Hand-over note after the visit to the isolation hospital

They want a hospital delivery cart that staff drive by remote control, so that nobody has to enter the room for every meal and pill. The driver stands up to 30 m away, must see ahead and round the cart, and must be able to talk with the patient. The ward has Wi-Fi on both bands.

What it carries: meals for three patients on the hospital's own trays, 450 x 300 mm and 110 mm high with the cover on, with medicines kept apart. That makes 15 kg in all. Everything should stand between 450 and 950 mm above the floor, for people sitting in bed. It must also give patients hand sanitiser without being touched: 100 doses of up to 3 ml between refills.

Where it runs: smooth indoor floors, doors 800 mm clear, and ramps of 1 in 12. It parks in a bay 1,050 mm deep. Nurses want to see over it, so 1.3 m high at most. It must get round a curve of 1.2 m radius, measured midway between the rear wheels. It is wiped down with disinfectant after each round, and drinks will be spilled on it.

Driving: 1 m/s on the level, a stop within 0.5 m when loaded, and one hour of running per charge from a 12 V supply. Loaded and switched off, it must stay put on the ramp. If it fails in a room, one person must be able to wheel it out. Two people lift it over steps, so no more than 40 kg empty.

Numbers and money: two carts a year. They can spend about 1,500 euros on material and bought parts for each. Their own technicians will repair it, with ordinary tools and parts that they can order again.

# The design

**What the ward asks, in newtons**

1. I size for the limits: 40 kg empty plus 15 kg of load is 55 kg, or 540 N. On 1 in 12 the cart pulls back with 540 x 0.083 = 45 N, and rolling adds perhaps 11 N. The chassis has no springs, so on an uneven floor I let one wheel carry 270 N.

**Steering by a picture**

2. Two rear wheels drive and two front wheels steer. The alternative is two driven wheels with castors, which turns on the spot. But wheel encoders cost money, and without them a 10% difference between motors on a 490 mm track bends the path to 0.49 / 0.1 = 4.9 m radius. The driver would correct all the time. Steered wheels hold their heading.

3. The wheelbase is 570 mm and the lock 30 degrees each way: 570 / tan 30 = 987 mm radius. A wheelbase of 700 mm would give 1,212 mm and miss the target.

4. Each front stub axle is one 12 mm rod bent to an L, so kingpin and spindle need no joint. At 270 N and 85 mm it sees 23 N·m, or 135 MPa in S355.

5. A flat link joins two 65 mm steering arms, and a 45 mm crank moves it. Turning both tyres at a standstill takes about 2 x 135 N x 0.5 x 0.02 m = 2.7 N·m at the kingpins. That is 2.7 x 45 / 65 = 1.9 N·m at the crank, worst straight ahead. The bought worm gearmotor gives 3.5 N·m and holds the wheels without current.

6. A knocked tyre would break that worm, so the crank is gripped between two friction linings. They are set to slip at 95 N on the crank's bolt: 95 x 0.045 = 4.3 N·m. Pins under the axle beam stop both locks, so a knock there goes into the beam.

**Slow driving, and standing still on a ramp**

7. Each rear wheel has a 12 V, 35 W can motor of the 550 size, which is cheap; its brake asks for the version with a long, flatted rear shaft. Four spur stages give (40/12)³ x 50/13 = 142.5 to 1. At 10,500 rpm the 260 mm tyre runs at 1.0 m/s.

8. The ramp needs 56 N x 0.13 / 2 = 3.6 N·m at each wheel. The drive is rated at 3.3 and peaks at 7.5, so at the full 55 kg a ramp is a short overload.

9. A worm drive would hold on the ramp, but then nobody could wheel a failed cart. Spur gears run backwards, so each motor carries a spring-applied brake of 0.06 N·m on its rear shaft. Together they hold 2 x 0.06 x 142.5 / 0.13 = 132 N against 45; one alone holds 66 N. A button under the rear trough releases them while a finger holds it. On the main battery alone they would stay shut when it is flat, so the button has eight lithium AA cells of its own, behind the pump cover. Both brakes take 2 x 3 / 12 = 0.5 A, so 3 Ah last 6 hours; after a diode and the leads about 11 V is left, and the brakes open from 10. A brake big enough for a hand lever could break the gear teeth.

10. If a brake slips, the output gear carries 0.06 x 142.5 / 0.0375 = 228 N at its teeth, and friction in the gears may add a quarter. On 13 mm of module 1.5 that is up to about 40 MPa. The third gear wheel is worse off: 0.06 x 37 / 0.02 = 111 N on 8 mm of module 1, or up to about 50 MPa. Acetal bears 65.

11. The rear axle is a fixed 12 mm S355 rod. Its wheel stands 111 mm outside the boss: 270 x 111 = 30 N·m, or 177 MPa, half of yield.

**Meals above, battery below**

12. Three open trays of 500 x 360 mm stand 160 mm apart, with rims at 530, 690 and 850 mm. The tightest opening, under the handle bars, is 130 mm. A cupboard would have doors to touch and disinfect. A small forward tray keeps medicines apart.

13. The rack's four 22 mm posts stand in sockets. A dog-point screw enters a hole in each post, so the whole cart can be lifted by the two side handles. Inside each handle lies a 20 mm tube, because fingers should not lift on thin sheet.

14. One lithium iron phosphate block of 12.8 V and 12 Ah lies low between the tub's walls. It holds 154 Wh, against 100 W for an hour. Lead-acid of the same size costs less and holds 144 Wh, but emptied in an hour it gives about 60%, or 86 Wh. The block is good for 20 A and has its own charger of 1 A, which is all that the socket bears. It keeps its voltage almost to the end, so the controller's program, still to be written, must flash the lamp when the battery stays under 12.4 V for 10 s; the 11.8 V that suits lead-acid would come too late.

15. Battery and board go in through a 445 x 210 mm hatch under a black ABS deck. A 12 mm sponge seal, pressed to 10, dams spills, and six drains empty the tub.

**Seeing, talking and clean hands**

16. A bought pan-and-tilt network camera with microphone and speaker sits on top, at 1,137 mm, and talks on 5 GHz. The 2.4 GHz receiver comes with its handset. Its aerial stands in the open, because the pod is steel.

17. A 350 ml bottle gives 116 doses of 3 ml. A small pump feeds a nozzle that points down, and an infrared sensor beside it sees the palm.

**Making two a year**

- Tub, body and trays: DC01 sheet of 0.8 to 1.5 mm, laser cut, folded, welded and painted. A moulded shell would need a mould for two carts. Folding asks for 1 mm inside radii and corner notches; the tray rims are hemmed for hands.
- Frame and rack: sawn and drilled tube, rolled for the two rails, with turned sockets and bosses.
- Gears: hobbed acetal wheels on steel and brass pinions.
- Gear cases and lids: printed ASA, with pin seats reamed afterwards. Wheel rims: printed PETG.
- Bought: motors, brakes, tyres, bushes, camera, radio, pump, switches, lamp.

**Wires and hoses**

- Battery leads are 2.5 mm², with a 20 A fuse in the plus lead; drive leads are 1.5 mm².
- Rack wires run inside the two right posts. Their 12.5 mm plugs drop through 13.5 mm passages in the sockets, and each fits only its own connector.
- Hoses have a 4 mm bore.

**Order of assembly**

1. Weld and paint chassis, body and rack separately.
2. Fit bushes, switches and rear axle, then the steering column with its clutch, then its motor. Set the clutch before the link goes on.
3. Fit stub axles, link and apron.
4. Build and grease the gearboxes; fit them, then the wheels. Run the axle nuts down on a feeler and leave them loose by 0.3 mm.
5. Lower the body on; fit board, battery and deck.
6. Wire and test the rack on the bench, drop it in, turn in four screws, plug in.

For service, the rack lifts off and the deck unscrews.

**Check against the brief**

- Doors: met; 600 mm wide, about 670 at full lock, against 800.
- Bay: met; about 880 mm long, 920 at full lock, against 1,050.
- Height: met, 1,137 mm against 1,300. Load heights: met, meals stand from 506 to 936 mm, within 450 to 950. Tray size: met, 450 mm goes between posts 478 mm apart, and 110 mm under the bars' 130. Separate medicines: met by the forward tray.
- Curve: met, 987 mm against 1,200.
- Payload of 15 kg: the axles bear it by the sums above; the printed wheel rims and the loaded rack are to be tested.
- Mass: estimated at 30 to 35 kg, to be weighed. Lifting by the handles: to be tested at 40 kg.
- Speed: 1.0 m/s by the ratio at 10,500 rpm; to be tested loaded.
- Stop: estimated at 0.35 m, to be tested.
- One hour: met by the sum, 154 Wh against 100; to be tested.
- Ramp, parked: met by the brakes, 132 N against 45; tyre grip to be tested. Ramp, driven: open, 3.6 N·m against 3.3 rated. The ward must tell us its longest ramp; the motors' heating on it is to be worked out, then tested, and if they get too hot they must be stronger.
- Radio, picture and speech over 30 m: to be tested. Sight round the cart: the camera pans 170 degrees each way, but what rack and body hide close by is still to be mapped.
- Sanitiser: 116 doses against 100, met; dose size to be tested.
- Wiping and spills: open until the gear cases are sealed, then to be tested.
- Wheeling out by one person: met by the sum for the button's cells, 6 hours with the main battery flat or switched off; the push is to be tested. It takes the push switch open and the button held, and the front wheels must be turned by hand against the clutch. With the cells spent, the tail must be lifted, so the button is tried at each service.
- Repair: partly met; most bought parts can be ordered again, but gears, printed parts and the control board must be made again. Spares of all three, and drawings, print and board files to order more by, come with the cart.
- Cost: not costed; the parts list must be priced against the 1,500 euros before release. Can motors without encoders, bought tyres and mould-free parts serve it; the lithium block, the button's cells, the spares, and the sensors, bumpers and gear case seals still to come add to it.

Not accepted: no bumpers or obstacle sensors, so safety rests on the driver and the stop button. Distance sensors in the nose must slow the cart to a crawl before it reaches anyone, and a soft switching bumper at each end must stop it on touch and then let it only back away; the bay leaves 130 mm for both bumpers. Still to be worked out are the sensors' range and places, the crawl speed, and bumpers with enough soft travel to stop from it, clear of the front wheels at full lock.

Also not accepted: the gear cases have no gaskets or seals, and drinks will be spilled. Each lid needs a gasket, and each output hub a lip seal.

Trade-off I accept: The front wheels steer parallel, so they scrub a little in curves.

Open points, not yet in the model that follows:

- These hold up its release: sensors and bumpers, gear case seals, and the controller's program.

design.py (build123d, millimetres) builds the pieces and their assembly, and ends with product, the parts list, where each made piece names the folder of its shop programs. Its other words: bodies: what moves as one, the first standing still; joins: how the copies of a body hold; joints: a tree, each at 0 in the pose drawn; stops: copies that meet at the end of a range; loops: pins that close a linkage; couples: gears, screws, belts and cables; rolls: how it runs on the floor; cables: drawn only; order: each copy with the way it comes from, and how far; show: about six seconds of the product at work; along: threaded on before the wire is fixed; carries: the load of its use; yearly: how many are made in a year; spec: the ratings, loads, sizes and flows of such a product; drives: what moves each axis; tools: tool points with their payload. Part 1 of 4:

FILE: design.py
"""A remote-controlled ward cart: x forward, y to its left, the origin on the floor under the rear axle.

Panels of the tub and the body are drawn on the cart's datum; every other piece has an origin of its own.
"""
import math
from itertools import combinations

from build123d import *
from build123d.topology.three_d import BRepFilletAPI_MakeFillet

SIDES = (-1, 1)  # right, left
UP, DOWN, AHEAD, BACK = (0, 0, 1), (0, 0, -1), (1, 0, 0), (-1, 0, 0)
ON, UNDER = (Align.CENTER, Align.CENTER, Align.MIN), (Align.CENTER, Align.CENTER, Align.MAX)

# Stock
SKIN, TUB_T, STRIP, PLATE, DECK_T = 0.8, 1, 1.5, 4, 3  # sheet thicknesses
BEND_R, HEM = 1, 5  # inside radius of a fold; leg of a hem
RELIEF = 2.4  # corner notch of a folded pan
CLEAR = {3: 3.4, 4: 4.5, 5: 5.5, 6: 6.6}
CLINCH = {4: (7.9, 5.4), 5: (8.7, 6.4)}  # self-clinching nuts: body, shank
TAP_PILOT = 2.3  # for 2.9 tapping screws in plastic
WELD_NUT_HOLE, COVER_HOLE = 4.5, 4  # DIN 929 M3; a cover's holes are wider, as they lie across bends

# Wheels
WHEELBASE, HALF_TRACK = 570, 245
TYRE_R, TYRE_W, TREAD, LUGS = 130, 110, 5, 20
AXLE_Z = TYRE_R
RIM_R, RIM_IN, RIM_OUT, RIM_WALL, RIM_RIBS = 80, -46, 42, 2.3, 6  # along the axle, outward from the tyre's middle
HUB_IN, HUB_SEAT, HUB_OUT, HUB_D = -55, -40, 18, 42
RECESS_R, RECESS_FLOOR_R = 32, 15
DRIVE_AF = 30  # hexagon between output gear and wheel
AXLE_D, AXLE_END, AXLE_THREAD = 12, 39, 21
AXLE_BORE = AXLE_D + 0.2
BUSH_D, BUSH_L, BUSH_FLANGE, BUSH_T = 14, 15, 20, 1
END_PLAY, WASHER_T = 0.3, 2.5

# Steering: behind the stub axles and the beam
KINGPIN_Y, LOCK, STEER = 160, 30, -28
STUB_BEND_R, KINGPIN_TOP = 18, 243
PIVOT_D, PIVOT_HOLE, PIVOT_L, PIVOT_COLLAR, PIVOT_COLLAR_L = 20, 20.25, 40, 24, 5
BEAM, BEAM_WALL, BEAM_Z, BEAM_HALF = 25, 1.5, 192, 175
PIVOT_Z = BEAM_Z + BEAM + PIVOT_COLLAR_L - PIVOT_L
ARM_L, ARM_W, CRANK_L = 65, 22, 45
ARM_Z = PIVOT_Z - BUSH_T - PLATE
LINK_W, LINK_PIN, LINK_PLAY = 20, 10, 0.2
LINK_BORE, LINK_FLANGE, LINK_BUSH_L = 6.1, 14, 1 + PLATE + 2 * END_PLAY
LINK_Z = ARM_Z - LINK_BUSH_L
COLLAR_T = 4
CLUTCH_D, LINING_T = 38, 1  # slip clutch on the crank: its nut is set until the two linings give way at 4.3 N m (515 N at a friction of 0.3)
CLUTCH_L = 3 * PLATE + 2 * LINING_T
DISC_D, DISC_BORE, DISC_T, DISC_FREE, DISC_SQUEEZE = 25, 12.2, 0.7, 1.6, 0.45  # disc spring DIN 2093 C 25
DISCS, DISC_PITCH = 6, DISC_FREE - DISC_SQUEEZE  # in series, 9.6 free and 6.9 as set: with 0.2 worn off each lining the clutch still passes 3.9 N m
DISC_H = DISC_PITCH + 0.1
STACK_L, CLUTCH_TRAVEL = CLUTCH_L + DISCS * DISC_PITCH + PLATE, 2.2  # with the pressure plate, which the nut can push so much further on to the flats
STUD_D, STUD_PITCH, STUD_L, STUD_WASHER_T = 8, 1.25, 16, 1.6  # M8, for that nut
COLUMN_HEAD, COLUMN_HEAD_L, COLUMN_AF, COLUMN_SCREW_Z = 22, 28, 9, 21
COLUMN_L = PIVOT_L + 2 * BUSH_T + END_PLAY  # from under the head to the clutch
COLUMN_D, COLUMN_SHOULDER, COLUMN_BORE_L = AXLE_D - 0.04, CLUTCH_TRAVEL - COLUMN_L - STACK_L, 13
COLUMN_FOOT, STUD_THREAD = COLUMN_SHOULDER - STUD_L, STUD_L - 1.5 * STUD_PITCH
WORM_SHAFT, WORM_FLAT, WORM_OUT, WORM_BOSS = 8, 7, 15, 13  # D shaft and pilot of the 5840 gearmotor
COLUMN_FLAT, COLUMN_DRILL_X, COLUMN_DRILL_L = WORM_FLAT - WORM_SHAFT / 2 + 0.03, 0.48, COLUMN_BORE_L + 3  # the D bore's flat, and the hole from which it is broached
WORM_X, WORM_Y, MOTOR_PLATE_Y = (-35, 13), 15, 31
WORM_HOLES = [(x, s * WORM_Y) for x in WORM_X for s in SIDES]
MOTOR_PLATE_HOLES = [(x, s * MOTOR_PLATE_Y) for x in WORM_X for s in SIDES]
ANGLE_Z, ANGLE_PEG_Y, ANGLE_PEG, ANGLE_SCREW_Y, ANGLE_BRACKET_L, ANGLE_TAB = KINGPIN_TOP + 5, 10, 4, 24, 31, 10  # sensor over the left kingpin; from the tub's wall
crank_for = lambda steer: math.degrees(math.asin(ARM_L * math.sin(math.radians(steer)) / CRANK_L))
CRANK = crank_for(STEER)
pin_at = lambda steer: ARM_L * math.cos(math.radians(steer)) - CRANK_L * math.cos(math.radians(crank_for(steer)))  # along the link's slot
LINK_SLOT = (pin_at(0) - 1, pin_at(LOCK) + 2)  # the crank's pin reaches neither end
LOCK_PIN_R, LOCK_PIN_D, LOCK_SHANK, LOCK_HOLE = 32, 14, 10, 10.2  # a pin under the beam, so far inboard of each kingpin, stops both locks
LOCK_PIN_L, LOCK_SHANK_L, LOCK_PIN_Y = BEAM_Z - ARM_Z + 1, BEAM + 2, KINGPIN_Y - LOCK_PIN_R
HORN_R, HORN_W, THROAT_R = LOCK_PIN_R + 4, 8, LOCK_PIN_R - LOCK_PIN_D / 2 - 1  # the steering arm's fork round that pin
FORK = LOCK + math.degrees(math.asin((LOCK_PIN_D / 2 + 0.05) / LOCK_PIN_R))  # to each side

# Drive gearbox: z runs from the motor's face toward the wheel, x from the axle to the motor
FINE, COARSE = 1, 1.5  # modules
PINION_Z, WHEEL_Z, FINAL_Z, OUTPUT_Z = 12, 40, 13, 50
SHIFT, BACKLASH = 0.3, 0.08
RATIO = (WHEEL_Z / PINION_Z) ** 3 * OUTPUT_Z / FINAL_Z
FINE_C, COARSE_C = FINE * (PINION_Z + WHEEL_Z) / 2, COARSE * (FINAL_Z + OUTPUT_Z) / 2
MOTOR_X, MOTOR_RISE, GEARBOX_Y = 72, 35, 134
FACE_W, PINION_W, OUTPUT_W = 8, 9, 13
SPIGOT_BORE, PIN_D, PIN_L, PIN_Z, PIN_BOSS = 9, 5, 50, 1.2, 9
SPIGOT_D, PIN_BORE, PINION_L = SPIGOT_BORE + 0.08, PIN_D + 0.03, 8.5
PIN_SEAT, LID_SEAT, LID_SEAT_Z = PIN_D - 0.03, PIN_D + 0.1, -1.5
CASE_FLOOR, CASE_WALL, CASE_H, LID_T = 3, 2.5, 48, 5
LAYERS = [7.2 + k * PINION_W for k in range(4)]
LID_BOSSES = [CASE_H + LID_T - (layer + FACE_W + width + END_PLAY) for layer, width in zip(LAYERS, (PINION_W, PINION_W, OUTPUT_W + 1))]
OUTPUT_HUB_D, OUTPUT_HUB_L, OUTPUT_L = 36, 21, 35.5
STAY_X, STAY_W, STAY_T = -52, 18, 6
CASE_SCREWS = [(-32, 33), (30, 35), (78, 22), (68, -42), (0, -54), (-33, -32)]
MOTOR_D, MOTOR_L, MOTOR_SHAFT, MOTOR_OUT, MOTOR_BOSS, MOTOR_HOLES = 38, 57, 3.175, 15, 13, 25  # 550 can
PINION_BORE, MOTOR_HOLE = MOTOR_SHAFT - 0.03, MOTOR_BOSS + 0.03  # the motor's boss sets the first mesh; its seat is reamed in one jig with the pins'
_second = Vector(MOTOR_X - FINE_C, -FINE_C)
_swing = math.degrees(math.acos((COARSE_C ** 2 + _second.length ** 2 - FINE_C ** 2) / (2 * COARSE_C * _second.length)))
SHAFTS = [Vector(MOTOR_X, 0), Vector(MOTOR_X - FINE_C, 0), _second, _second.normalized().rotate(Axis.Z, -_swing) * COARSE_C, Vector(0, 0)]

# Parking brake on the rear shaft of each drive motor, inside the tub
MOUNT_W, MOUNT_L, MOUNT_H, MOUNT_CHAMFER = 16, 34, 10, 0.5  # it lies between the motor's terminals
BRAKE_D, BRAKE_L, BRAKE_FLANGE, BRAKE_PILOT_L, BRAKE_SLEEVE, BRAKE_WIRE_Z = 32, 12, 1.5, 3, 5, 8
BRAKE_DISC_D, BRAKE_DISC_T, BRAKE_HUB_D, BRAKE_HUB_L, BRAKE_PLAY = 18, 2, 7, 7, 0.05
REAR_SHAFT_L, REAR_FLAT, REAR_FLAT_L = MOUNT_H + 10, 2.8, 12  # from the motor's end cap; across the flat

# Tub and subframe: but for the walls and uprights in the wheel arches
BOSS_D, BOSS_L, BOSS_SPIGOT, BOSS_SPIGOT_L, BOSS_NECK = 24, 20, 18, 3, 20
TUB_Y = GEARBOX_Y - BOSS_L - TUB_T  # inside of the walls
TUB_REAR, TUB_FRONT, FLOOR_Z, SHELF_Z = -150, 605, 142, 258
FLOOR_STEP = [(385, FLOOR_Z), (412, 232), (445, SHELF_Z)]
WEB = [(-72, 90), (60, 90), (120, FLOOR_Z - 3)]  # carries the rear axle
TOWER_X = 482
MOTOR_OPENING = 50
TUBE, TUBE_WALL, CROSS_Z, CROSS_HALF, UPRIGHT_L = 20, 1.2, 395, 200, 205
FLANGE_X, FLANGE_W, REST_X = (-70, 435), 28, 500  # the body is screwed to the flanges, and its bonnet lies on the rests
VENTS, VENT_TOP = [(35, 135, 330), (160, 365, 258), (300, 430, 300)], 400  # from x, to x, lower edge
RIB_X, RIB_Z, RIB = (-54, 130), 256, 10  # ledge along each wall in the rear arch
DRAIN_D, DRAINS = 6, [(x, s * (TUB_Y - 11)) for x in (-138, 200, 372) for s in SIDES]
WIRE_HOLE, TIE_BORE, TIE_RISE, TIE_Z, SHELF_WIRE_Z = 12, 9, 8, (218, 242), 290
BATTERY, BATTERY_X = (98, 151, 95), 135  # 12 V 12 Ah block
STRAP_W, STRAP_FOOT, BATTERY_RIM, BATTERY_LEDGE = 25, 22, 15, 14
STRAP_HALF = BATTERY[0] / 2 + 4
PAD_L, PAD_W, PAD_T = 100, 25, 2  # 3 mm foam, as squeezed
BOARD, BOARD_T, BOARD_X, BOARD_RISE, STANDOFF_D = (160, 190), 1.6, 295, 8, 4.2
BOARD_HOLES = [(x, y) for x in (-74, 74) for y in (-88, -28, 28, 88)] + [(14, -88), (13, 33)]  # the last two stand by the fuses
PLUGS = {"supply": (-68, 0), "right motor": (-68, -63), "left motor": (-68, 63), "steering": (68, 0), "stop": (70, 76), "charger": (70, 63), "angle": (70, 44),
         "pod": (70, -54), "trough": (70, -74), "right brake": (-62, -86), "left brake": (-62, 86), "release": (-54, -86)}
USB_X, USB_RISE, USB_SLOT = 35, 6, (24, 16)  # a slot in the left wall lets a lead reach the controller's USB socket
M8_X, M8_Z, M8_NECK, M8_FLANGE, M8_DEPTH = (5, 505), 350, 10, 3, 15  # M8 sockets (IEC 61076-2-104) for the rack's leads, high in the right arches
M8_PLUG_D, M8_PLUG_L = 12.5, 36.5
REAR_WALL_Z, CONTROLS_Z = 300, 270  # switches, fuses and charge socket sit on the tub's rear wall, sunk behind a window in the tail
SWITCH_Y, SWITCH_CUT, SWITCH_DEPTH, SWITCH_TILT = 72, (28.5, 22), 17, 8  # the main switch on the left; on the right the push switch, which opens the drive motors' leads
JACK_Y, JACK_D, JACK_FLATS, JACK_L = 32, 12, 11, 14
FUSE_Y, FUSE_L, FUSE_TAB = (0, -JACK_Y), 40, 8  # charge, main; their necks are the charge socket's

# Body, measured on the inside of the skin
BODY_Y, TOP_Y, TOP_Z, SHOULDER_Z, SHOULDER_R = 230, 200, 435, 428, 4
BONNET_X, BONNET_FALL = 455, 0.19
NOSE_X, NOSE_Y, NOSE_SWEEP, NOSE_LEAN, NOSE_Z, CHEEK_Z = 695, 93, 0.38, 0.08, 324, 336
CORNER_X, TAIL_X, TAIL_Y, TAIL_FALL, TAIL_Z = -87, -175, 142, 0.5, 200
TAIL_ARCH = [(BODY_Y, 337), (207, 325), (205, 225), (185, TAIL_Z), (TAIL_Y, TAIL_Z)]  # y, z
ARCH = [(CORNER_X, 360), (92, 343), (166, 222), (380, 222), (441, 371), (642, 338)]  # root of the flare
FLARE_DROP, FLARE_OUT, FLARE_R, SILL_R, FLARE_TAPER = (19, 24, 48, 25, 25), 22, 36, 18, (610, 0.55)
FLARE_LIP, LIP_SHORT, LIP_CHAMFER = 8, 22, 4  # turned down along the top of each arch; it stops so far short of the rolled corner
HATCH, HATCH_R = (-20, 425, 105), 15  # under the plastic deck; battery and board are reached through it
SEAL_W, SEAL_H, SEAL_SET = 10, 12, 2  # a dam against spills, stuck round the hatch so far from its edge; the deck presses it lightly, so as not to bow
STOP_X, STOP_HOLE = -128, 16.2
STOP_PLATE_ENDS, STOP_PLATE_W, STOP_PLATE_H = (-59, 50), 60, 10  # channel behind the stop button
WINDOW, WINDOW_R, TRIM_T, TRIM_LIP = (210, 60), 15, 1.2, 3  # in the tail
APRON_X, APRON_Y, APRON_TOP, APRON_LEAN, APRON_R = 682, 74, 335, 0.115, 12
APRON_WING, APRON_END, APRON_LIP = (592, 176), 560, 18  # each wing turns back round its kingpin, and ends clear of the tyre at both locks
APRON_EDGE = [(APRON_Y, 153), (88, 156), (126, 228), (150, 234), (158, 226), (APRON_WING[1], 226)]  # y, z
APRON_SCREWS = [(y, 311) for y in (-36, 36)]
APRON_STAY_Y = 55
DECK_RISE, DECK_Y, DECK_REAR, DECK_CREASE, DECK_TOE, DECK_NOTCH_R = 10, 187, -53, 452, 521, 12
DECK_Z = TOP_Z + SKIN + DECK_RISE
DECK_SCREWS = [(x, s * (TUB_Y + 14)) for x in (0, 205, 410) for s in SIDES]

# Rack
POST_X, POST_Y, POST_D, POST_WALL, POST_FOOT = (-45, 455), 180, 22, 1.2, 425
POSTS = [(x, s * POST_Y) for x in POST_X for s in SIDES]
RACK_X, RACK_L = sum(POST_X) / 2, POST_X[1] - POST_X[0]
SOCKET_D, SOCKET_L, SOCKET_BORE, SOCKET_SCREW_Z = 30.5, 55, 22.5, 45
SOCKET_Z = CROSS_Z + TUBE
SOCKET_SPIGOT, SOCKET_SPIGOT_L, SOCKET_HOLE, SOCKET_WAY = 16, TUBE + 2, 16.25, 13.5  # stands through the cross tube, and passes an M8 plug
DOG_D, DOG_L, DOG_SCREW_L, DOG_HOLE = 3.5, 2.5, 8, 4  # ISO 4028 M5 x 8, whose point stands in a hole of the post
RAIL_D, RAIL_WALL, RAIL_R, RAIL_Z, RAIL_ENDS = 20, 1.2, 530, 546, (-29.5, 41.2)  # arc: radius, centre, degrees from the crown
POST_EXIT, FRONT_EXIT_Z, REAR_EXIT_Z = 10, 995, 828  # wire holes
FRONT_EXIT, REAR_EXIT = (0, 1, 0), (1, -1, 0)
TRAY_Z, TRAY_PITCH, TRAY_H, FORWARD_L = 505, 160, 25, 232
TOP_RIM = TRAY_Z + 2 * TRAY_PITCH + TRAY_H
INNER_Y = POST_Y - POST_D / 2
HANDLE_X, HANDLE_L, HANDLE_OUT, HANDLE_R, HANDLE_SLOT, HANDLE_SLOT_Y = 197, 130, 45, 10, (90, 20), 13.5
GRIP_D, GRIP_L, GRIP_Y = RAIL_D, HANDLE_L - 2 * SKIN - 0.8, HANDLE_OUT - SKIN - RAIL_D / 2  # tube inside a handle, from end to end, on which the fingers lift
GRIP_EASE, GRIP_VENT = 0.05, 3  # the corner cutter runs out so far beside the tube; a vent for welding
BAR_W, BAR_T, BAR_HALF = 10, 5, POST_Y + GRIP_Y + 4  # flat bars under the top tray, on which both ends of both grips are welded
CANOPY_REAR, CANOPY_KNEE, CANOPY_FRONT, CANOPY_Z, FASCIA_Z, CHEEK_X = (436, 1021), 512, 563, 985, 952, 527
CANOPY_LIP, CANOPY_HOLE_X = 21, 478
POD_Z, POD_REAR_Y, POD_FRONT_Y = 1028, 157, 68
POD_SCREWS = [(y, 960) for y in (-57, 57)]
POD_REAR_SCREWS = [(y, 1009) for y in (-100, 100)]
CAMERA_X, BALL_R, BALL_RISE, FOOT_R, FOOT_H, EYE_W, EYE_R, FOOT_HOLES = 515, 41, 68, 29, 27, 30, 38.5, 36
EYE_L, EYE_RISE = 64, 12
BRACKET_W, BRACKET_H, BRACKET_L = 72, 32, 42
RECEIVER, RECEIVER_AT = (35, 22, 10), (505, 55)  # in the pod, under its top
AERIAL_AT, AERIAL_D, AERIAL_L, AERIAL_NECK, AERIAL_NECK_L = (466, 20), 3, 92, 6, 6  # on the pod behind the camera's ball; its dipole stands clear above the bracket
LAMP_Z, LAMP_OUT, LAMP_R, LAMP_HALF, LAMP_BAND, LAMP_HOLES, LAMP_WIRE = 996, 22, 25, 48, 23, 16, 9
LAMP_BASE, LAMP_BASE_T, LAMP_WAIST_R = (44, 23), 8, 150
PANEL_TOP, PANEL_LIP, PANEL_LAP = 1002, 10, 22
BOX_X, BOX_Y, BOX_TOP = (-91, -28), (-150, -82), 989  # holds the sanitiser bottle
FILLER_X, NECK_D, CAP_D, CAP_H, CAP_TOP = -73, 22, 26, 12, BOX_TOP + 16  # the neck stands in a slot of the box, with its flip-top clear above
BOX_DRAIN_Z, COVER_TOP = 861, 1000
TROUGH_Y, TROUGH_H, TROUGH_W = 155, 35, POST_X[0] - SKIN - BOX_X[0]
TROUGH_X, TROUGH_Z = BOX_X[0] + TROUGH_W / 2, TOP_RIM - TROUGH_H
COVER_TOP_SCREWS = [(y, 989) for y in (-68, 142)]
COVER_LOW_SCREWS = [(y, 838) for y in (-90, 130)]
NOZZLE_Y, NOZZLE_HOLE, PUMP_Y, PUMP_HOLES, SENSOR_Y, SENSOR_HOLES = -100, 10.2, 20, 44, -135, 20  # in the trough, the sensor on the outside of its rear wall
SENSOR_T, SENSOR_EAR, SENSOR_WIRE, HOSE_D, HOSE_Z = 8, 2, 4.5, 6, 972
RELEASE_Y, RELEASE_D, RELEASE_PITCH, RELEASE_THREAD, RELEASE_DEPTH = 105, 12, 0.75, 12, 18  # brake release button, under the trough's left end, for a finger of the hand that pushes
RELEASE_RIM, RELEASE_CAP_D, RELEASE_CAP_Z, RELEASE_CAP_H, RELEASE_TRAVEL, RELEASE_TAG_X, RELEASE_TAG_L, RELEASE_NUT_H = 1.5, 9, -1, 4.5, 1.5, 2.5, 5, 3
CELLS, CELL_D, CELL_L, CELL_PITCH, CELLS_AT = (127, 58, 16), 14.5, 50.5, 15.5, (60, 910)  # eight AA cells for that button, on the back of the rear panel at y, z


# Ways of building that several pieces share

def folded(facets, thickness, grow, radius=BEND_R, trim=None):
    """A bent sheet from the flat facets of one of its faces. It thickens toward grow from the first facet;
    radius is the inside radius, or a function of a fold's middle; trim is a plane that the face ends on."""
    faces = [f if isinstance(f, Face) else Face(Wire.make_polygon(f)) for f in facets]
    first = lambda shell: min(shell.faces(), key=lambda f: (f.center() - faces[0].center()).length)
    way = lambda shell: 1 if first(shell).normal_at().dot(Vector(grow)) > 0 else -1
    skin = Shell(faces)
    folds = [(e, way(skin) * a.normal_at().dot(b.center() - e.center()) > 0)
             for a, b in combinations(skin.faces(), 2) for e in a.edges() if any(e.is_same(k) for k in b.edges())]
    rounding = BRepFilletAPI_MakeFillet(skin.wrapped)  # fillet() takes solids only
    for edge, outside in folds:
        rounding.Add((radius(edge.center()) if callable(radius) else radius) + thickness * outside, edge.wrapped)
    skin = Compound.cast(rounding.Shape()).shells()[0]
    if trim:
        skin = Shell([face.split(trim) for face in skin.faces()])
    return Solid.thicken(skin, way(skin) * thickness)


def hem(length, thickness):
    """Folded back toward +y from the top of a rim that runs along x."""
    outer = 1.5 * thickness
    with BuildPart() as piece:
        with BuildSketch(Plane.YZ):
            with Locations((outer, 0)):
                Circle(outer)
                Circle(outer - thickness, mode=Mode.SUBTRACT)
            Rectangle(2 * outer, 2 * outer, align=Align.MIN, mode=Mode.INTERSECT)
            with Locations((2 * outer, 0)):
                Rectangle(thickness, HEM, align=Align.MAX)
        extrude(amount=length / 2, both=True)
    return piece.part


def pan(length, width, height, thickness, post=0, hemmed=False):
    """Four rims folded up from a floor on z = 0, to outside sizes. The corners close, or stop at posts of that radius."""
    notch, gap, floor, rims, hems = post or RELIEF + thickness * hemmed, post or thickness + 0.1, [], [], []
    top = height - 1.5 * thickness * hemmed
    for turn, (a, b) in zip((0, 90, 180, 270), 2 * [(length / 2, width / 2), (width / 2, length / 2)]):
        turned = lambda points: [Vector(p).rotate(Axis.Z, turn) for p in points]
        corner = [(a - notch, RELIEF - b, 0), (a - RELIEF, notch - b, 0)] if post else [(a - notch, notch - b, 0)]
        floor += turned([(notch - a, -b, 0), (a - notch, -b, 0), *corner])
        end = [(a - notch, 0), *([] if post else [(a - notch, RELIEF), (a - gap, RELIEF)]), (a - gap, top)]
        rims.append(turned([(x, -b, z) for x, z in end] + [(-x, -b, z) for x, z in end[::-1]]))
        if hemmed:
            hems.append(Rot(0, 0, turn) * Pos(0, -b, top) * hem(2 * (a - notch), thickness))
    with BuildPart() as piece:
        add([folded([floor, *rims], thickness, UP), *hems])
    return piece.part


def across(profile, half):
    """Facets of a strip that follows a line of (x, z), half wide to each side."""
    return [[(x0, -half, z0), (x1, -half, z1), (x1, half, z1), (x0, half, z0)] for (x0, z0), (x1, z1) in zip(profile, profile[1:])]


def both(points):
    """A facet from its left half."""
    return [*points, *[(x, -y, z) for x, y, z in points[::-1]]]


def at(point, way=UP, x_dir=None):
    return Plane(point, x_dir=x_dir, z_dir=way).location


def pierce(places, diameter, depth=8):
    """Round holes through the sheet that is being built, one at each place."""
    with Locations(*places):
        Cylinder(diameter / 2, depth, mode=Mode.SUBTRACT)


def turned(profile):
    """A solid of revolution about z from its (r, z) corners."""
    with BuildPart() as piece:
        with BuildSketch(Plane.XZ):
            Polygon(*profile, align=None)
        revolve(axis=Axis.Z)
    return piece.part


def square_tube(size, wall, length):
    """Along y, about the origin."""
    with BuildPart() as tube:
        with BuildSketch(Plane.XZ):
            RectangleRounded(size, size, 2 * wall)
            RectangleRounded(size - 2 * wall, size - 2 * wall, wall, mode=Mode.SUBTRACT)
        extrude(amount=length / 2, both=True)
    return tube.part


def tip_radius(module, teeth, shift):
    return module * (teeth / 2 + 1 + shift)


def toothed(module, teeth, shift):
    """Outline of a 20 degree involute gear, with a tooth on +x."""
    pressure, involute = math.radians(20), lambda a: math.tan(a) - a
    base, tip = module * teeth / 2 * math.cos(pressure), tip_radius(module, teeth, shift)
    root = tip - 2.25 * module
    half = lambda r: (math.pi / 2 + 2 * shift * math.tan(pressure) - BACKLASH / module) / teeth + involute(pressure) - involute(math.acos(min(base / r, 1)))
    foot = max(base, root + 0.35 * module)
    flank = [(root, half(foot) + 0.25 * module / root), *[(r, half(r)) for r in (foot, (foot + tip) / 2, tip)]]
    edges, pitch = [], 2 * math.pi / teeth
    for k in range(teeth):
        spot = lambda r, a: (r * math.cos(k * pitch + a), r * math.sin(k * pitch + a))
        rise, fall = [spot(r, -a) for r, a in flank], [spot(r, a) for r, a in flank]
        edges += [Edge.make_line(*rise[:2]), Edge.make_three_point_arc(*rise[1:]), Edge.make_three_point_arc(rise[3], spot(tip, 0), fall[3]),
                  Edge.make_three_point_arc(*fall[:0:-1]), Edge.make_line(fall[1], fall[0]), Edge.make_line(fall[0], spot(root, pitch - flank[0][1]))]
    return Face(Wire(edges))


# Planes of the body

def top_z(x, y):
    return TOP_Z - (TOP_Z - SHOULDER_Z) * max(abs(y) - TOP_Y, 0) / (BODY_Y - TOP_Y) - BONNET_FALL * max(x - BONNET_X, 0)


def nose(y, z):
    return (NOSE_X - NOSE_SWEEP * max(abs(y) - NOSE_Y, 0) + NOSE_LEAN * (z - NOSE_Z), y, z)


def brow(y):
    """Where the bonnet meets the nose."""
    x = nose(y, top_z(BONNET_X, y) + BONNET_FALL * BONNET_X)[0] / (1 + NOSE_LEAN * BONNET_FALL)
    return (x, y, top_z(x, y))


def tail(y, z):
    return (TAIL_X + (CORNER_X - TAIL_X) * max(abs(y) - TAIL_Y, 0) / (BODY_Y - TAIL_Y), y, z)


def tail_z(x):
    return SHOULDER_Z + TAIL_FALL * (x - CORNER_X)


def apron(y, z):
    sweep = (APRON_X - APRON_WING[0]) / (APRON_WING[1] - APRON_Y)
    return (APRON_X - sweep * max(abs(y) - APRON_Y, 0) - APRON_LEAN * (APRON_TOP - z), y, z)


def beside(line, drops):
    """A line of (x, z) with each of its legs moved down and toward the wheels by its own drop."""
    legs = []
    for a, b, drop in zip(line, line[1:], drops):
        way = (Vector(b) - Vector(a)).normalized()
        legs.append((Vector(a) + Vector(way.Y, -way.X) * drop, way))
    corners = [p + u * ((q - p).cross(v).Z / u.cross(v).Z) for (p, u), (q, v) in zip(legs, legs[1:])]
    ends = [p + u * ((x - p.X) / u.X) for (p, u), (x, _) in ((legs[0], line[0]), (legs[-1], line[-1]))]
    return [(p.X, p.Y) for p in (ends[0], *corners, ends[1])]


TAIL_FOLD = CORNER_X + (TOP_Z - SHOULDER_Z) / TAIL_FALL
APRON_FACE = Vector(1, 0, -APRON_LEAN).normalized()
TAIL_FACE = Vector(-TAIL_FALL, 0, 1).normalized()
BONNET_FACE = Vector(BONNET_FALL, 0, 1).normalized()
rest_z = lambda x: top_z(x, 0) - PAD_T / BONNET_FACE.Z
CANOPY_FALL = (CANOPY_REAR[1] - CANOPY_Z) / (CANOPY_KNEE - CANOPY_REAR[0])
canopy_z = lambda x: CANOPY_Z + CANOPY_FALL * max(CANOPY_KNEE - x, 0)

# Places of holes and of what goes into them
FLIP = Rot(180, 0, 0)
gearboxes = [at((0, s * GEARBOX_Y, AXLE_Z), (0, s, 0), Vector(1, 0, 0).rotate(Axis.Y, -MOTOR_RISE)) for s in SIDES]
worm_place = at((WHEELBASE, 0, SHELF_Z + STRIP), DOWN, AHEAD)
worm_screws = [worm_place * Pos(x, y, STRIP) for x, y in WORM_HOLES]
motor_plate_screws = [Pos(WHEELBASE + x, y, SHELF_Z + STRIP) for x, y in MOTOR_PLATE_HOLES]
motor_plate_nuts = [at((WHEELBASE + x, y, SHELF_Z - TUB_T), DOWN) for x, y in MOTOR_PLATE_HOLES]
angle_place = Pos(WHEELBASE, TUB_Y + TUB_T, ANGLE_Z)
angle_grommet = at((WHEELBASE, TUB_Y + TUB_T, SHELF_WIRE_Z), (0, 1, 0))
apron_screws = [at(Vector(apron(y, z)) + APRON_FACE * SKIN, APRON_FACE) for y, z in APRON_SCREWS]
apron_nuts = [at(Vector(apron(y, z)) - APRON_FACE * TUB_T, -APRON_FACE) for y, z in APRON_SCREWS]
flange_nuts = [at((x, y, TOP_Z - TUB_T), DOWN) for x, y in DECK_SCREWS]
strap_spots = [BATTERY_X + s * (STRAP_HALF + 13) for s in SIDES]
strap_nuts = [at((x, 0, FLOOR_Z - TUB_T), DOWN) for x in strap_spots]
board_posts = [at((BOARD_X + x, y, FLOOR_Z - TUB_T)) for x, y in BOARD_HOLES]
board_place = Pos(BOARD_X, 0, FLOOR_Z - TUB_T + BOARD_RISE)
rack_sockets = [at((x, -TUB_Y - TUB_T, M8_Z), (0, -1, 0)) for x in M8_X]  # trough, pod
on_rear_wall = lambda y, x_dir=(0, 1, 0): at((TUB_REAR - TUB_T, y, CONTROLS_Z), BACK, x_dir)
push_place, switch_place = [on_rear_wall(s * SWITCH_Y, UP) for s in SIDES]
jack_place, fuses = on_rear_wall(JACK_Y), [on_rear_wall(y) for y in FUSE_Y]
window_place = at((TAIL_X - SKIN, 0, CONTROLS_Z), BACK, (0, 1, 0))
stop_place = at(Vector(STOP_X, 0, tail_z(STOP_X)) + TAIL_FACE * SKIN, TAIL_FACE, (0, 1, 0))
canopy_grommet = at((CANOPY_HOLE_X, 0, canopy_z(CANOPY_HOLE_X)), (CANOPY_FALL, 0, 1), (1, 0, -CANOPY_FALL))
pod_screws = [at((CANOPY_FRONT + SKIN, y, z), AHEAD) for y, z in POD_SCREWS] + [at((CANOPY_REAR[0] - SKIN, y, z), BACK) for y, z in POD_REAR_SCREWS]
camera_place = Pos(CAMERA_X, 0, POD_Z)
camera_screws = [at((CAMERA_X, s * FOOT_HOLES / 2, POD_Z - SKIN), DOWN) for s in SIDES]
aerial_place = Pos(*AERIAL_AT, POD_Z)
lamp_place = at((CANOPY_FRONT + SKIN, 0, LAMP_Z), AHEAD, (0, 1, 0))
lamp_screws = [at((CANOPY_FRONT, s * LAMP_HOLES / 2, LAMP_Z), BACK) for s in SIDES]
cover_screws = [at((POST_X[0], y, z), AHEAD) for y, z in COVER_TOP_SCREWS] + [at((BOX_X[0] - SKIN, y, z), BACK) for y, z in COVER_LOW_SCREWS]
nozzle_place = at((TROUGH_X, NOZZLE_Y, TROUGH_Z), UP, AHEAD)
release_place = at((TROUGH_X, RELEASE_Y, TROUGH_Z), DOWN, (0, 1, 0))
cells_place = at((POST_X[0] - SKIN, *CELLS_AT), BACK, (0, 1, 0))
pump_place = Pos(TROUGH_X, PUMP_Y, TROUGH_Z + SKIN)
pump_screws = [at((TROUGH_X, PUMP_Y + s * PUMP_HOLES / 2, TROUGH_Z), DOWN) for s in SIDES]
sensor_place = at((BOX_X[0] - SENSOR_T / 2, SENSOR_Y, TROUGH_Z), DOWN, BACK)  # it looks straight down beside the jet, at a palm under the nozzle
sensor_screws = [at((BOX_X[0] - SENSOR_EAR, SENSOR_Y + s * SENSOR_HOLES / 2, TROUGH_Z + TROUGH_H / 2), BACK) for s in SIDES]
sensor_wire = at((BOX_X[0], SENSOR_Y, TROUGH_Z + TROUGH_H / 2 - SENSOR_WIRE), BACK)
trough_grommet = at((POST_X[0] - 13, -TROUGH_Y, REAR_EXIT_Z), (0, -1, 0))
box_drain = at((FILLER_X, BOX_Y[0], BOX_DRAIN_Z), (0, -1, 0))
hose_hole = at((FILLER_X, BOX_Y[1], HOSE_Z), (0, 1, 0))
weld_nuts = [p * Pos(0, 0, -2 * SKIN) * FLIP for p in pod_screws + cover_screws] + [p * Pos(0, 0, -SENSOR_EAR - SKIN) * FLIP for p in sensor_screws]


# Chassis

def make_tub_floor():
    tongue_y, tongue_top = 55, APRON_TOP - 8  # carries the apron
    lean = lambda z: (apron(0, z)[0] - TUB_T / APRON_FACE.X, z)
    toe = lean(SHELF_Z)[0]
    shelf = both([(FLOOR_STEP[-1][0], TUB_Y, SHELF_Z), (TUB_FRONT, TUB_Y, SHELF_Z), (toe - 8, tongue_y, SHELF_Z), (toe, tongue_y, SHELF_Z)])
    run = across([(TUB_REAR, REAR_WALL_Z), (TUB_REAR, FLOOR_Z), *FLOOR_STEP], TUB_Y)
    with BuildPart() as floor:
        add(folded([shelf, *run, *across([lean(SHELF_Z), lean(tongue_top)], tongue_y)], TUB_T, DOWN))
        pierce(apron_nuts + motor_plate_nuts, CLINCH[4][1])
        pierce(strap_nuts, CLINCH[5][1])
        pierce(board_posts, STANDOFF_D)
        pierce([(x, y, FLOOR_Z) for x, y in DRAINS], DRAIN_D)
        with BuildSketch(Plane((WHEELBASE + sum(WORM_X) / 2, 0, SHELF_Z))):
            RectangleRounded(WORM_X[1] - WORM_X[0] + 12, 2 * WORM_Y + 12, 6)  # for the column and the gearmotor's screws
        with BuildSketch(*[Plane(place) for place in (jack_place, *fuses)]):
            Circle(JACK_D / 2 + 0.2)
            Rectangle(2 * JACK_D, JACK_FLATS + 0.4, mode=Mode.INTERSECT)
        with BuildSketch(Plane(switch_place), Plane(push_place)):
            Rectangle(*SWITCH_CUT)
        extrude(amount=4, both=True, mode=Mode.SUBTRACT)
    return floor.part


def tub_wall(side):
    y, (rear, front), low = side * TUB_Y, FLANGE_X, TOP_Z - 8
    rest = [(x, rest_z(x)) for x in (TUB_FRONT, REST_X)]
    outline = [(rear, TOP_Z), (rear, low), (TUB_REAR - 3, REAR_WALL_Z + 3), (TUB_REAR - 3, FLOOR_Z - 3), *WEB, *[(x + 2, z - 3) for x, z in FLOOR_STEP], (TOWER_X, SHELF_Z - 3),
               (TOWER_X, BEAM_Z + BEAM), (TUB_FRONT - 8 * BONNET_FALL, BEAM_Z + BEAM), (TUB_FRONT - 8 * BONNET_FALL, rest[0][1] - 8), *rest, (REST_X - 8 * BONNET_FALL, rest[1][1] - 8),
               (POST_X[1] + 15, low), (front, low), (front, TOP_Z)]
    flanges = [[(x0, y, z0), (x1, y, z1), (x1, y + side * FLANGE_W, z1), (x0, y + side * FLANGE_W, z0)] for (x0, z0), (x1, z1) in (((rear, TOP_Z), (front, TOP_Z)), rest)]
    on_wall = gearboxes[side > 0] * Pos(0, 0, -BOSS_L)
    with BuildPart() as piece:
        add(folded([[(x, y, z) for x, z in outline], *flanges], TUB_T, (0, side, 0)))
        pierce([on_wall], BOSS_SPIGOT + 0.2)
        pierce([on_wall * Pos(MOTOR_X, 0)], MOTOR_OPENING)
        pierce([on_wall * Pos(STAY_X, 0)], CLEAR[5])  # a pin through it clocks the torque arm for welding
        pierce(flange_nuts[side > 0::2], CLINCH[4][1])
        if side < 0:
            pierce(rack_sockets, M8_NECK + 0.2)
        else:
            pierce([angle_grommet], WIRE_HOLE)
            with Locations(angle_place * Pos(0, 0, -PLATE / 2)):
                Box(ANGLE_TAB + 0.2, 8, PLATE + 0.2, mode=Mode.SUBTRACT)
            with BuildSketch(Plane(board_place * at((USB_X, y, USB_RISE), (0, 1, 0), AHEAD))):
                RectangleRounded(*USB_SLOT, 3)
            extrude(amount=4, both=True, mode=Mode.SUBTRACT)
        with BuildSketch(Plane.XZ) as openings:
            with Locations(*[(x, CROSS_Z + TUBE / 2) for x in POST_X]):
                RectangleRounded(TUBE + 0.3, TUBE + 0.3, 2)
            for x0, x1, z in VENTS:
                with Locations((x0, z)):
                    RectangleRounded(x1 - x0, VENT_TOP - z, 30, align=Align.MIN)  # airs the battery and the board
            fillet(openings.vertices().sort_by_distance((VENTS[1][1], VENTS[2][2], 0))[0], 10)  # where two vents run together
        extrude(amount=2 * TUB_Y, both=True, mode=Mode.SUBTRACT)
    return piece.part


def make_right_tub_wall():
    return tub_wall(-1)


def make_left_tub_wall():
    return tub_wall(1)


def make_wall_rib():
    """An angle along y, with its back on x = 0."""
    with BuildPart() as rib:
        add(folded(across([(0, -RIB), (0, 0), (RIB, 0)], (RIB_X[1] - RIB_X[0]) / 2), TUB_T, AHEAD))
    return rib.part


def make_axle_boss():
    bore, neck = AXLE_BORE / 2, BOSS_NECK / 2
    with BuildPart() as boss:
        add(turned([(bore + 0.5, -BOSS_SPIGOT_L), (BOSS_SPIGOT / 2 - 0.5, -BOSS_SPIGOT_L), (BOSS_SPIGOT / 2, 0.5 - BOSS_SPIGOT_L), (BOSS_SPIGOT / 2, 0), (BOSS_D / 2, 0),
                    (BOSS_D / 2, BOSS_L - PLATE), (neck, BOSS_L - PLATE), (neck, BOSS_L - 0.5), (neck - 0.5, BOSS_L), (bore + 0.5, BOSS_L), (bore, BOSS_L - 0.5), (bore, 0.5 - BOSS_SPIGOT_L)]))
        with Locations(at((0, 0, BOSS_L / 2), AHEAD)):
            Cylinder(3, BOSS_D, align=ON, mode=Mode.SUBTRACT)  # M6 set screw
    return boss.part


def make_torque_arm():
    """Welded against the shoulder of the axle boss; it takes the gearbox's reaction."""
    with BuildPart() as arm:
        with BuildSketch() as outline:
            Circle(BOSS_D / 2 + 5)
            SlotCenterPoint((STAY_X / 2, 0), (STAY_X, 0), STAY_W)
            fillet([v for v in outline.vertices() if -BOSS_D < v.X < 0], 6)
            Circle(BOSS_NECK / 2 + 0.1, mode=Mode.SUBTRACT)
            with Locations((STAY_X, 0)):
                Circle(CLEAR[5] / 2, mode=Mode.SUBTRACT)
        extrude(amount=PLATE)
    return arm.part


def make_axle_beam():
    with BuildPart() as beam:
        add(square_tube(BEAM, BEAM_WALL, 2 * BEAM_HALF))
        with GridLocations(0, KINGPIN_Y, 1, 3):
            Hole(PIVOT_HOLE / 2)
        with GridLocations(0, 2 * LOCK_PIN_Y, 1, 2):
            Hole(LOCK_HOLE / 2)
    return beam.part


def make_lock_pin():
    """z = 0 on its shoulder, under the beam; the shank is welded through both walls."""
    r, shank = LOCK_PIN_D / 2, LOCK_SHANK / 2
    return turned([(0, -LOCK_PIN_L), (r, -LOCK_PIN_L), (r, 0), (shank, 0), (shank, LOCK_SHANK_L - 0.5), (shank - 0.5, LOCK_SHANK_L), (0, LOCK_SHANK_L)])


def make_apron_stay():
    """Welded to the beam; it takes a knock on the apron."""
    low, high = [Vector(apron(0, z)) - Vector(PAD_T / APRON_FACE.X, 0) for z in (BEAM_Z, BEAM_Z + BEAM)]
    web = both([(p.X, APRON_STAY_Y, p.Z) for p in (low, high)])
    legs = [[(x, s * APRON_STAY_Y, z) for x, z in ((low.X, low.Z), (high.X, high.Z), (WHEELBASE + BEAM / 2, high.Z), (WHEELBASE + BEAM / 2, low.Z))] for s in SIDES]
    with BuildPart() as stay:
        add(folded([web, *legs], STRIP, BACK, STRIP))
    return stay.part


def make_pivot_tube():
    """Its collar stops on the beam."""
    r, bore, collar, shoulder = PIVOT_D / 2, BUSH_D / 2, PIVOT_COLLAR / 2, PIVOT_L - PIVOT_COLLAR_L
    return turned([(bore + 0.4, 0), (r - 0.4, 0), (r, 0.4), (r, shoulder), (collar, shoulder), (collar, PIVOT_L - 0.4), (collar - 0.4, PIVOT_L),
                   (bore + 0.4, PIVOT_L), (bore, PIVOT_L - 0.4), (bore, 0.4)])


def make_cross_tube():
    with BuildPart() as tube:
        add(square_tube(TUBE, TUBE_WALL, 2 * CROSS_HALF))
        with GridLocations(0, 2 * POST_Y, 1, 2):
            Hole(SOCKET_HOLE / 2)
    return tube.part


def make_upright():
    return square_tube(TUBE, TUBE_WALL, UPRIGHT_L)


def make_post_socket():
    r, bore, seat = SOCKET_D / 2, SOCKET_BORE / 2, POST_FOOT - SOCKET_Z
    spigot, way, end = SOCKET_SPIGOT / 2, SOCKET_WAY / 2, -SOCKET_SPIGOT_L
    with BuildPart() as socket:
        add(turned([(way, end + 0.4), (way + 0.4, end), (spigot - 0.4, end), (spigot, end + 0.4), (spigot, 0), (r, 0), (r, SOCKET_L - 1), (r - 1, SOCKET_L),
                    (bore + 0.5, SOCKET_L), (bore, SOCKET_L - 0.5), (bore, seat), (way + 2, seat), (way, seat - 2)]))
        with Locations(at((0, 0, SOCKET_SCREW_Z), AHEAD)):
            Cylinder(2.5, SOCKET_D, align=ON, mode=Mode.SUBTRACT)  # M5 set screw
    return socket.part


def make_battery_tray():
    """A frame, spot welded to the floor by the ledge that the battery stands on."""
    with BuildPart() as frame:
        add(pan(BATTERY[0] + 3, BATTERY[1] + 3, BATTERY_RIM, SKIN))
        with BuildSketch():
            RectangleRounded(BATTERY[0] - 2 * BATTERY_LEDGE, BATTERY[1] - 2 * BATTERY_LEDGE, 10)
        extrude(amount=SKIN, mode=Mode.SUBTRACT)
    return frame.part


def make_battery_strap():
    top, foot = SKIN + BATTERY[2] + PAD_T, STRAP_HALF + STRAP_FOOT
    line = [(-foot, 0), (-STRAP_HALF, 0), (-STRAP_HALF, top), (STRAP_HALF, top), (STRAP_HALF, 0), (foot, 0)]
    with BuildPart() as strap:
        add(folded(across(line, STRAP_W / 2), STRIP, UP, STRIP))
        pierce([(x - BATTERY_X, 0) for x in strap_spots], CLEAR[5])
    return strap.part


def make_control_board():
    with BuildPart() as board:
        with BuildSketch():
            Rectangle(*BOARD)
            with Locations(*BOARD_HOLES):
                Circle(1.6, mode=Mode.SUBTRACT)
            for name, pitch, pin in (("supply", 7.2, 4.5), ("right motor", 5, 1.8), ("left motor", 5, 1.8), ("steering", 3.96, 1.7)):  # pins of the XT60, XT30 and VH
                with Locations(PLUGS[name]), GridLocations(0, pitch, 1, 2):
                    Circle(pin / 2, mode=Mode.SUBTRACT)
        extrude(amount=BOARD_T)
    return board.part


# Axles, steering and wheels

def make_rear_axle():
    with BuildPart() as axle:
        Cylinder(AXLE_D / 2, 2 * (HALF_TRACK + AXLE_END))
        chamfer(axle.edges().filter_by(GeomType.CIRCLE), 1)
    return axle.part


def make_stub_axle():
    """One rod: the kingpin on z, the spindle on +y."""
    with BuildPart() as stub:
        with BuildLine(Plane.YZ):
            FilletPolyline((0, KINGPIN_TOP - AXLE_Z), (0, 0), (HALF_TRACK + AXLE_END - KINGPIN_Y, 0), radius=STUB_BEND_R)
        with BuildSketch(Plane.XY.offset(KINGPIN_TOP - AXLE_Z)):
            Circle(AXLE_D / 2)
        sweep()
        chamfer([e for f in stub.faces().filter_by(GeomType.PLANE) for e in f.edges()], 1)
    return stub.part


def make_stub_collar():
    r, bore = BUSH_FLANGE / 2, AXLE_BORE / 2
    return turned([(bore, 0), (r, 0), (r, COLLAR_T - 0.4), (r - 0.4, COLLAR_T), (bore, COLLAR_T)])


def lever(length):
    with BuildSketch() as outline:
        SlotCenterPoint((-length / 2, 0), (0, 0), ARM_W)
        with Locations((-length, 0)):
            Circle(CLEAR[6] / 2 - 0.2, mode=Mode.SUBTRACT)
    return outline.sketch


def make_steering_arm():
    """Its two horns meet the lock pin, so that a knock on the tyre goes into the beam and not through the link. The left arm is this one turned over."""
    flank, outward = [Vector(1, 0).rotate(Axis.Z, turn - FORK) for turn in (90, 0)]
    with BuildPart() as arm:
        with BuildSketch():
            Polygon((0, 0), outward * ARM_W / 2, flank * HORN_R + outward * HORN_W, flank * HORN_R, align=None)
            mirror(about=Plane.YZ)
            with BuildLine():
                throat = CenterArc((0, 0), THROAT_R, 90 - FORK, 2 * FORK)
                Polyline(throat @ 1, (0, 0), throat @ 0)
            make_face()
            add(lever(ARM_L))
        extrude(amount=PLATE)
        fillet([e for e in arm.edges().filter_by(Axis.Z) if e.center().Y > ARM_W / 2 + 1], 2)
        Hole(AXLE_BORE / 2)
    return arm.part


def make_steering_crank():
    """Its eye is gripped between the clutch's linings, and slips when a wheel is knocked or turned by hand."""
    with BuildPart() as crank:
        with BuildSketch():
            add(lever(CRANK_L))
            Circle(CLUTCH_D / 2)
        extrude(amount=PLATE)
        Hole(AXLE_BORE / 2)
    return crank.part

def make_clutch_plate():
    """The column's two flats drive it."""
    with BuildPart() as plate:
        Cylinder(CLUTCH_D / 2, PLATE, align=ON)
        with BuildSketch():
            Circle(AXLE_D / 2 + 0.05)
            Rectangle(CLUTCH_D, COLUMN_AF + 0.1, mode=Mode.INTERSECT)
        extrude(amount=PLATE, mode=Mode.SUBTRACT)
    return plate.part


def make_motor_plate():
    """Screwed to the steering motor on the bench, and to the shelf from above; z = 0 on the motor's face."""
    with BuildPart() as plate:
        with BuildSketch(), Locations((sum(WORM_X) / 2, 0)):
            RectangleRounded(WORM_X[1] - WORM_X[0] + 18, 2 * MOTOR_PLATE_Y + 14, 7)
        extrude(amount=STRIP)
        Hole(WORM_BOSS / 2 + 0.1)
        pierce(WORM_HOLES, CLEAR[4])
        pierce(MOTOR_PLATE_HOLES, CLEAR[5])  # wide, so that the motor lines up on the column
    return plate.part


def sensor_bracket_blank():
    """Its tab stands in the left wall; z = 0 under the angle sensor."""
    with BuildPart() as blank:
        with BuildSketch() as outline:
            Rectangle(BEAM, ANGLE_BRACKET_L, align=(Align.CENTER, Align.MIN))
            fillet(outline.vertices().group_by(Axis.Y)[-1], 4)
            Rectangle(ANGLE_TAB, 2 * TUB_T)
        extrude(amount=-PLATE)
    return blank.part


def make_sensor_bracket():
    with BuildPart() as bracket:
        add(sensor_bracket_blank())
        with Locations((0, ANGLE_SCREW_Y)):
            Hole(1.5)  # M3
        with Locations((0, ANGLE_PEG_Y)):
            Hole(ANGLE_PEG / 2)
    return bracket.part


def make_steering_link():
    with BuildPart() as link:
        with BuildSketch() as outline:
            SlotCenterToCenter(2 * KINGPIN_Y, LINK_W, rotation=90)
            SlotCenterPoint((LINK_SLOT[1] / 2, 0), (LINK_SLOT[1], 0), LINK_W - 0.2)
            fillet([v for v in outline.vertices() if abs(v.X - LINK_W / 2) < 0.01 and abs(v.Y) < LINK_W], 6)
            with GridLocations(0, 2 * KINGPIN_Y, 1, 2):
                Circle((LINK_PIN + LINK_PLAY) / 2, mode=Mode.SUBTRACT)
            SlotCenterPoint((sum(LINK_SLOT) / 2, 0), (LINK_SLOT[1], 0), LINK_PIN + LINK_PLAY, mode=Mode.SUBTRACT)
        extrude(amount=PLATE)
    return link.part


def make_link_bush():
    """Its bolt clamps it to the lever, and the link turns on it."""
    r, bore, end = LINK_PIN / 2, LINK_BORE / 2, LINK_BUSH_L
    return turned([(bore, 0), (LINK_FLANGE / 2, 0), (LINK_FLANGE / 2, 1), (r, 1), (r, end - 0.3), (r - 0.3, end), (bore, end)])


def make_steering_column():
    """z = 0 under the head, whose D bore takes the gearmotor's shaft; two flats drive the clutch plates, and a nut on the stud sets the clutch."""
    r, head, stud, foot, shoulder, top = COLUMN_D / 2, COLUMN_HEAD / 2, STUD_D / 2, COLUMN_FOOT, COLUMN_SHOULDER, COLUMN_HEAD_L
    with BuildPart() as column:
        add(turned([(0, foot), (stud - 0.8, foot), (stud, foot + 0.8), (stud, shoulder), (r - 0.4, shoulder), (r, shoulder + 0.4), (r, 0), (head, 0), (head, top - 0.5), (head - 0.5, top),
                    (WORM_SHAFT / 2 + 0.4, top), (0, top - WORM_SHAFT / 2 - 0.4)]))
        with BuildSketch(Plane.XY.offset(top)):
            Circle(WORM_SHAFT / 2)
            split(bisect_by=Plane.YZ.offset(-COLUMN_FLAT))
        extrude(amount=-COLUMN_BORE_L, mode=Mode.SUBTRACT)
        with Locations((COLUMN_DRILL_X, 0, top - COLUMN_DRILL_L)):
            Cylinder(WORM_FLAT / 2, COLUMN_DRILL_L, align=ON, mode=Mode.SUBTRACT)
            Cone(0, WORM_FLAT / 2, 0.3 * WORM_FLAT, align=UNDER, mode=Mode.SUBTRACT)
        with Locations(*[(0, s * (COLUMN_AF / 2 + 2), -COLUMN_L) for s in SIDES]):
            Box(AXLE_D, 4, -COLUMN_L - foot, align=UNDER, mode=Mode.SUBTRACT)
        with Locations(at((0, 0, COLUMN_SCREW_Z), AHEAD)):
            Cylinder(2.5, COLUMN_HEAD, align=ON, mode=Mode.SUBTRACT)  # M5 set screw, which only presses flat on flat
    return column.part


def make_wheel_rim():
    inner, web = RIM_R - RIM_WALL, RIM_OUT - 3
    with BuildPart() as rib:
        with BuildSketch(Plane.XZ):
            Polygon((HUB_D / 2 - 1, HUB_SEAT), (inner + 1, HUB_SEAT), (inner + 1, web + 1), (RECESS_R + 2, web + 1), (HUB_D / 2 - 1, HUB_OUT + 3), align=None)
        extrude(amount=RIM_WALL / 2, both=True)
    with BuildPart() as rim:
        add(turned([(BUSH_D / 2, HUB_IN), (HUB_D / 2, HUB_IN), (HUB_D / 2, HUB_OUT + 4), (RECESS_R + 2, web), (inner, web), (inner, RIM_IN), (RIM_R - 0.5, RIM_IN), (RIM_R, RIM_IN + 0.5),
                    (RIM_R, web), (RIM_R + 4, web), (RIM_R + 4, RIM_OUT), (66, RIM_OUT), (64.5, RIM_OUT - 1.4), (63, RIM_OUT), (RECESS_R, RIM_OUT), (RECESS_FLOOR_R, HUB_OUT), (BUSH_D / 2, HUB_OUT)]))
        with PolarLocations(0, RIM_RIBS, 180 / RIM_RIBS):
            add(rib.part)
        with BuildSketch(Plane.XY.offset(HUB_IN)):
            RegularPolygon(DRIVE_AF / 2 + 0.15, 6, major_radius=False)
        extrude(amount=HUB_SEAT - HUB_IN, mode=Mode.SUBTRACT)
        chamfer([e for e in rim.edges().filter_by(GeomType.CIRCLE) if abs(e.radius - BUSH_D / 2) < 0.01], 0.5)
    return rim.part


# Drive gearbox

def make_motor_pinion():
    with BuildPart() as pinion:
        extrude(toothed(FINE, PINION_Z, SHIFT), PINION_L)
        Hole(PINION_BORE / 2)
    return pinion.part


def cluster_pinion(module, teeth, width):
    """Teeth on a knurled spigot that is pressed into a gear wheel; it turns on a steel pin."""
    with BuildPart() as pinion:
        extrude(toothed(module, teeth, SHIFT).moved(Pos(0, 0, FACE_W)), width)
        Cylinder(SPIGOT_D / 2, FACE_W, align=ON)
        chamfer(pinion.faces().sort_by(Axis.Z)[0].edges(), 0.4)
        Hole(PIN_BORE / 2)
    return pinion.part


def make_idler_pinion():
    return cluster_pinion(FINE, PINION_Z, PINION_W)


def make_final_pinion():
    return cluster_pinion(COARSE, FINAL_Z, OUTPUT_W + 1)


def make_gear_wheel():
    with BuildPart() as wheel:
        extrude(toothed(FINE, WHEEL_Z, -SHIFT), FACE_W)
        Hole(SPIGOT_BORE / 2)
    return wheel.part


def make_output_gear():
    with BuildPart() as gear:
        extrude(toothed(COARSE, OUTPUT_Z, -SHIFT), OUTPUT_W)
        Cylinder(OUTPUT_HUB_D / 2, OUTPUT_HUB_L, align=ON)
        with BuildSketch(Plane.XY.offset(OUTPUT_HUB_L)):
            RegularPolygon(DRIVE_AF / 2, 6, major_radius=False)
        extrude(amount=OUTPUT_L - OUTPUT_HUB_L)
        Hole(AXLE_BORE / 2)
    return gear.part


def gear_room(grown):
    """The room of the gear train, grown by a wall."""
    with BuildSketch() as room:
        for centre, radius in zip(SHAFTS, (18, 22.5, 22.5, 22.5, 40.5)):
            with Locations(centre):
                Circle(radius + grown)
    return room.sketch


def case_outline():
    with BuildSketch() as outline:
        add(gear_room(CASE_WALL))
        with Locations(*CASE_SCREWS):
            Circle(5)
    return outline.sketch


def make_gear_case():
    with BuildPart() as case:
        extrude(case_outline(), CASE_H)
        with BuildSketch():
            SlotCenterPoint((STAY_X + 8, 0), (STAY_X, 0), STAY_W)
        extrude(amount=STAY_T)  # ear for the torque arm
        extrude(gear_room(0).moved(Pos(0, 0, CASE_FLOOR)), CASE_H, mode=Mode.SUBTRACT)
        with PolarLocations(24, 5, 90, 150):
            Box(34, 2, CASE_FLOOR + 10, align=ON)  # ribs under the output gear
        Cylinder(10, LAYERS[3] - END_PLAY, align=ON)
        for centre, layer in zip(SHAFTS[1:4], LAYERS):
            with Locations(centre):
                Cylinder(PIN_BOSS / 2, layer - END_PLAY, align=ON)
            with Locations(centre + Vector(0, 0, PIN_Z)):
                Cylinder(PIN_SEAT / 2, CASE_H, align=ON, mode=Mode.SUBTRACT)
        Hole(AXLE_D / 2 + 0.15)
        with Locations(SHAFTS[0]):
            Hole(MOTOR_HOLE / 2)
            Cone(MOTOR_HOLE / 2 + 0.5, MOTOR_HOLE / 2 - 0.5, 1, align=ON, mode=Mode.SUBTRACT)
            with GridLocations(0, MOTOR_HOLES, 1, 2):
                Hole(CLEAR[3] / 2)
        with Locations((STAY_X, 0)):
            Hole(CLEAR[5] / 2)
        with Locations(*[(x, y, CASE_H) for x, y in CASE_SCREWS]):
            Cylinder(TAP_PILOT / 2, 12, align=UNDER, mode=Mode.SUBTRACT)
    return case.part


def make_gear_lid():
    """z = 0 on its outer face; the bosses point into the case."""
    with BuildPart() as lid:
        extrude(case_outline(), -LID_T)
        for centre, height in zip(SHAFTS[1:4], LID_BOSSES):
            with Locations(centre):
                Cylinder(PIN_BOSS / 2, height, align=UNDER)
            with Locations(centre + Vector(0, 0, LID_SEAT_Z)):
                Cylinder(LID_SEAT / 2, CASE_H, align=UNDER, mode=Mode.SUBTRACT)
        Hole(OUTPUT_HUB_D / 2 + 0.3)
        with Locations(*CASE_SCREWS):
            Hole(CLEAR[3] / 2)
    return lid.part


def make_brake_mount():
    """Its bore centres the brake's pilot on the motor's rear boss; it goes on either way up."""
    with BuildPart() as mount:
        Box(MOUNT_W, MOUNT_L, MOUNT_H, align=ON)
        Hole(MOTOR_HOLE / 2)
        chamfer(mount.edges().filter_by(GeomType.CIRCLE), MOUNT_CHAMFER)
        with GridLocations(0, MOTOR_HOLES, 1, 2):
            Hole(CLEAR[3] / 2)
    return mount.part


# Body

def make_top_panel():
    rear = both([(TAIL_FOLD, TOP_Y, TOP_Z), (CORNER_X, BODY_Y, SHOULDER_Z), tail(TAIL_Y, tail_z(TAIL_X))])
    bonnet = both([(BONNET_X, TOP_Y, TOP_Z), brow(TOP_Y), brow(NOSE_Y)])
    with BuildPart() as piece:
        add(folded([*across([(TAIL_FOLD, TOP_Z), (BONNET_X, TOP_Z)], TOP_Y), rear, bonnet], SKIN, UP))
        pierce([(x, y, TOP_Z) for x, y in POSTS], SOCKET_D + 2.5, 20)
        pierce(flange_nuts, CLEAR[5])
        pierce([stop_place], STOP_HOLE)
        with BuildSketch(Plane(((HATCH[0] + HATCH[1]) / 2, 0, TOP_Z))):
            RectangleRounded(HATCH[1] - HATCH[0], 2 * HATCH[2], HATCH_R)
        extrude(amount=4, both=True, mode=Mode.SUBTRACT)
    return piece.part


def make_stop_plate():
    """z = 0 on its back, y down the slope of the tail."""
    half = STOP_PLATE_W / 2
    line = [(-half, -STOP_PLATE_H), (-half, 0), (half, 0), (half, -STOP_PLATE_H)]
    facets = [[(x, y, z) for x, z, y in ((*a, STOP_PLATE_ENDS[0]), (*b, STOP_PLATE_ENDS[0]), (*b, STOP_PLATE_ENDS[1]), (*a, STOP_PLATE_ENDS[1]))] for a, b in zip(line, line[1:])]
    with BuildPart() as plate:
        add(folded(facets, STRIP, AHEAD, STRIP))
        pierce([(0, 0)], STOP_HOLE + 0.8)
    return plate.part
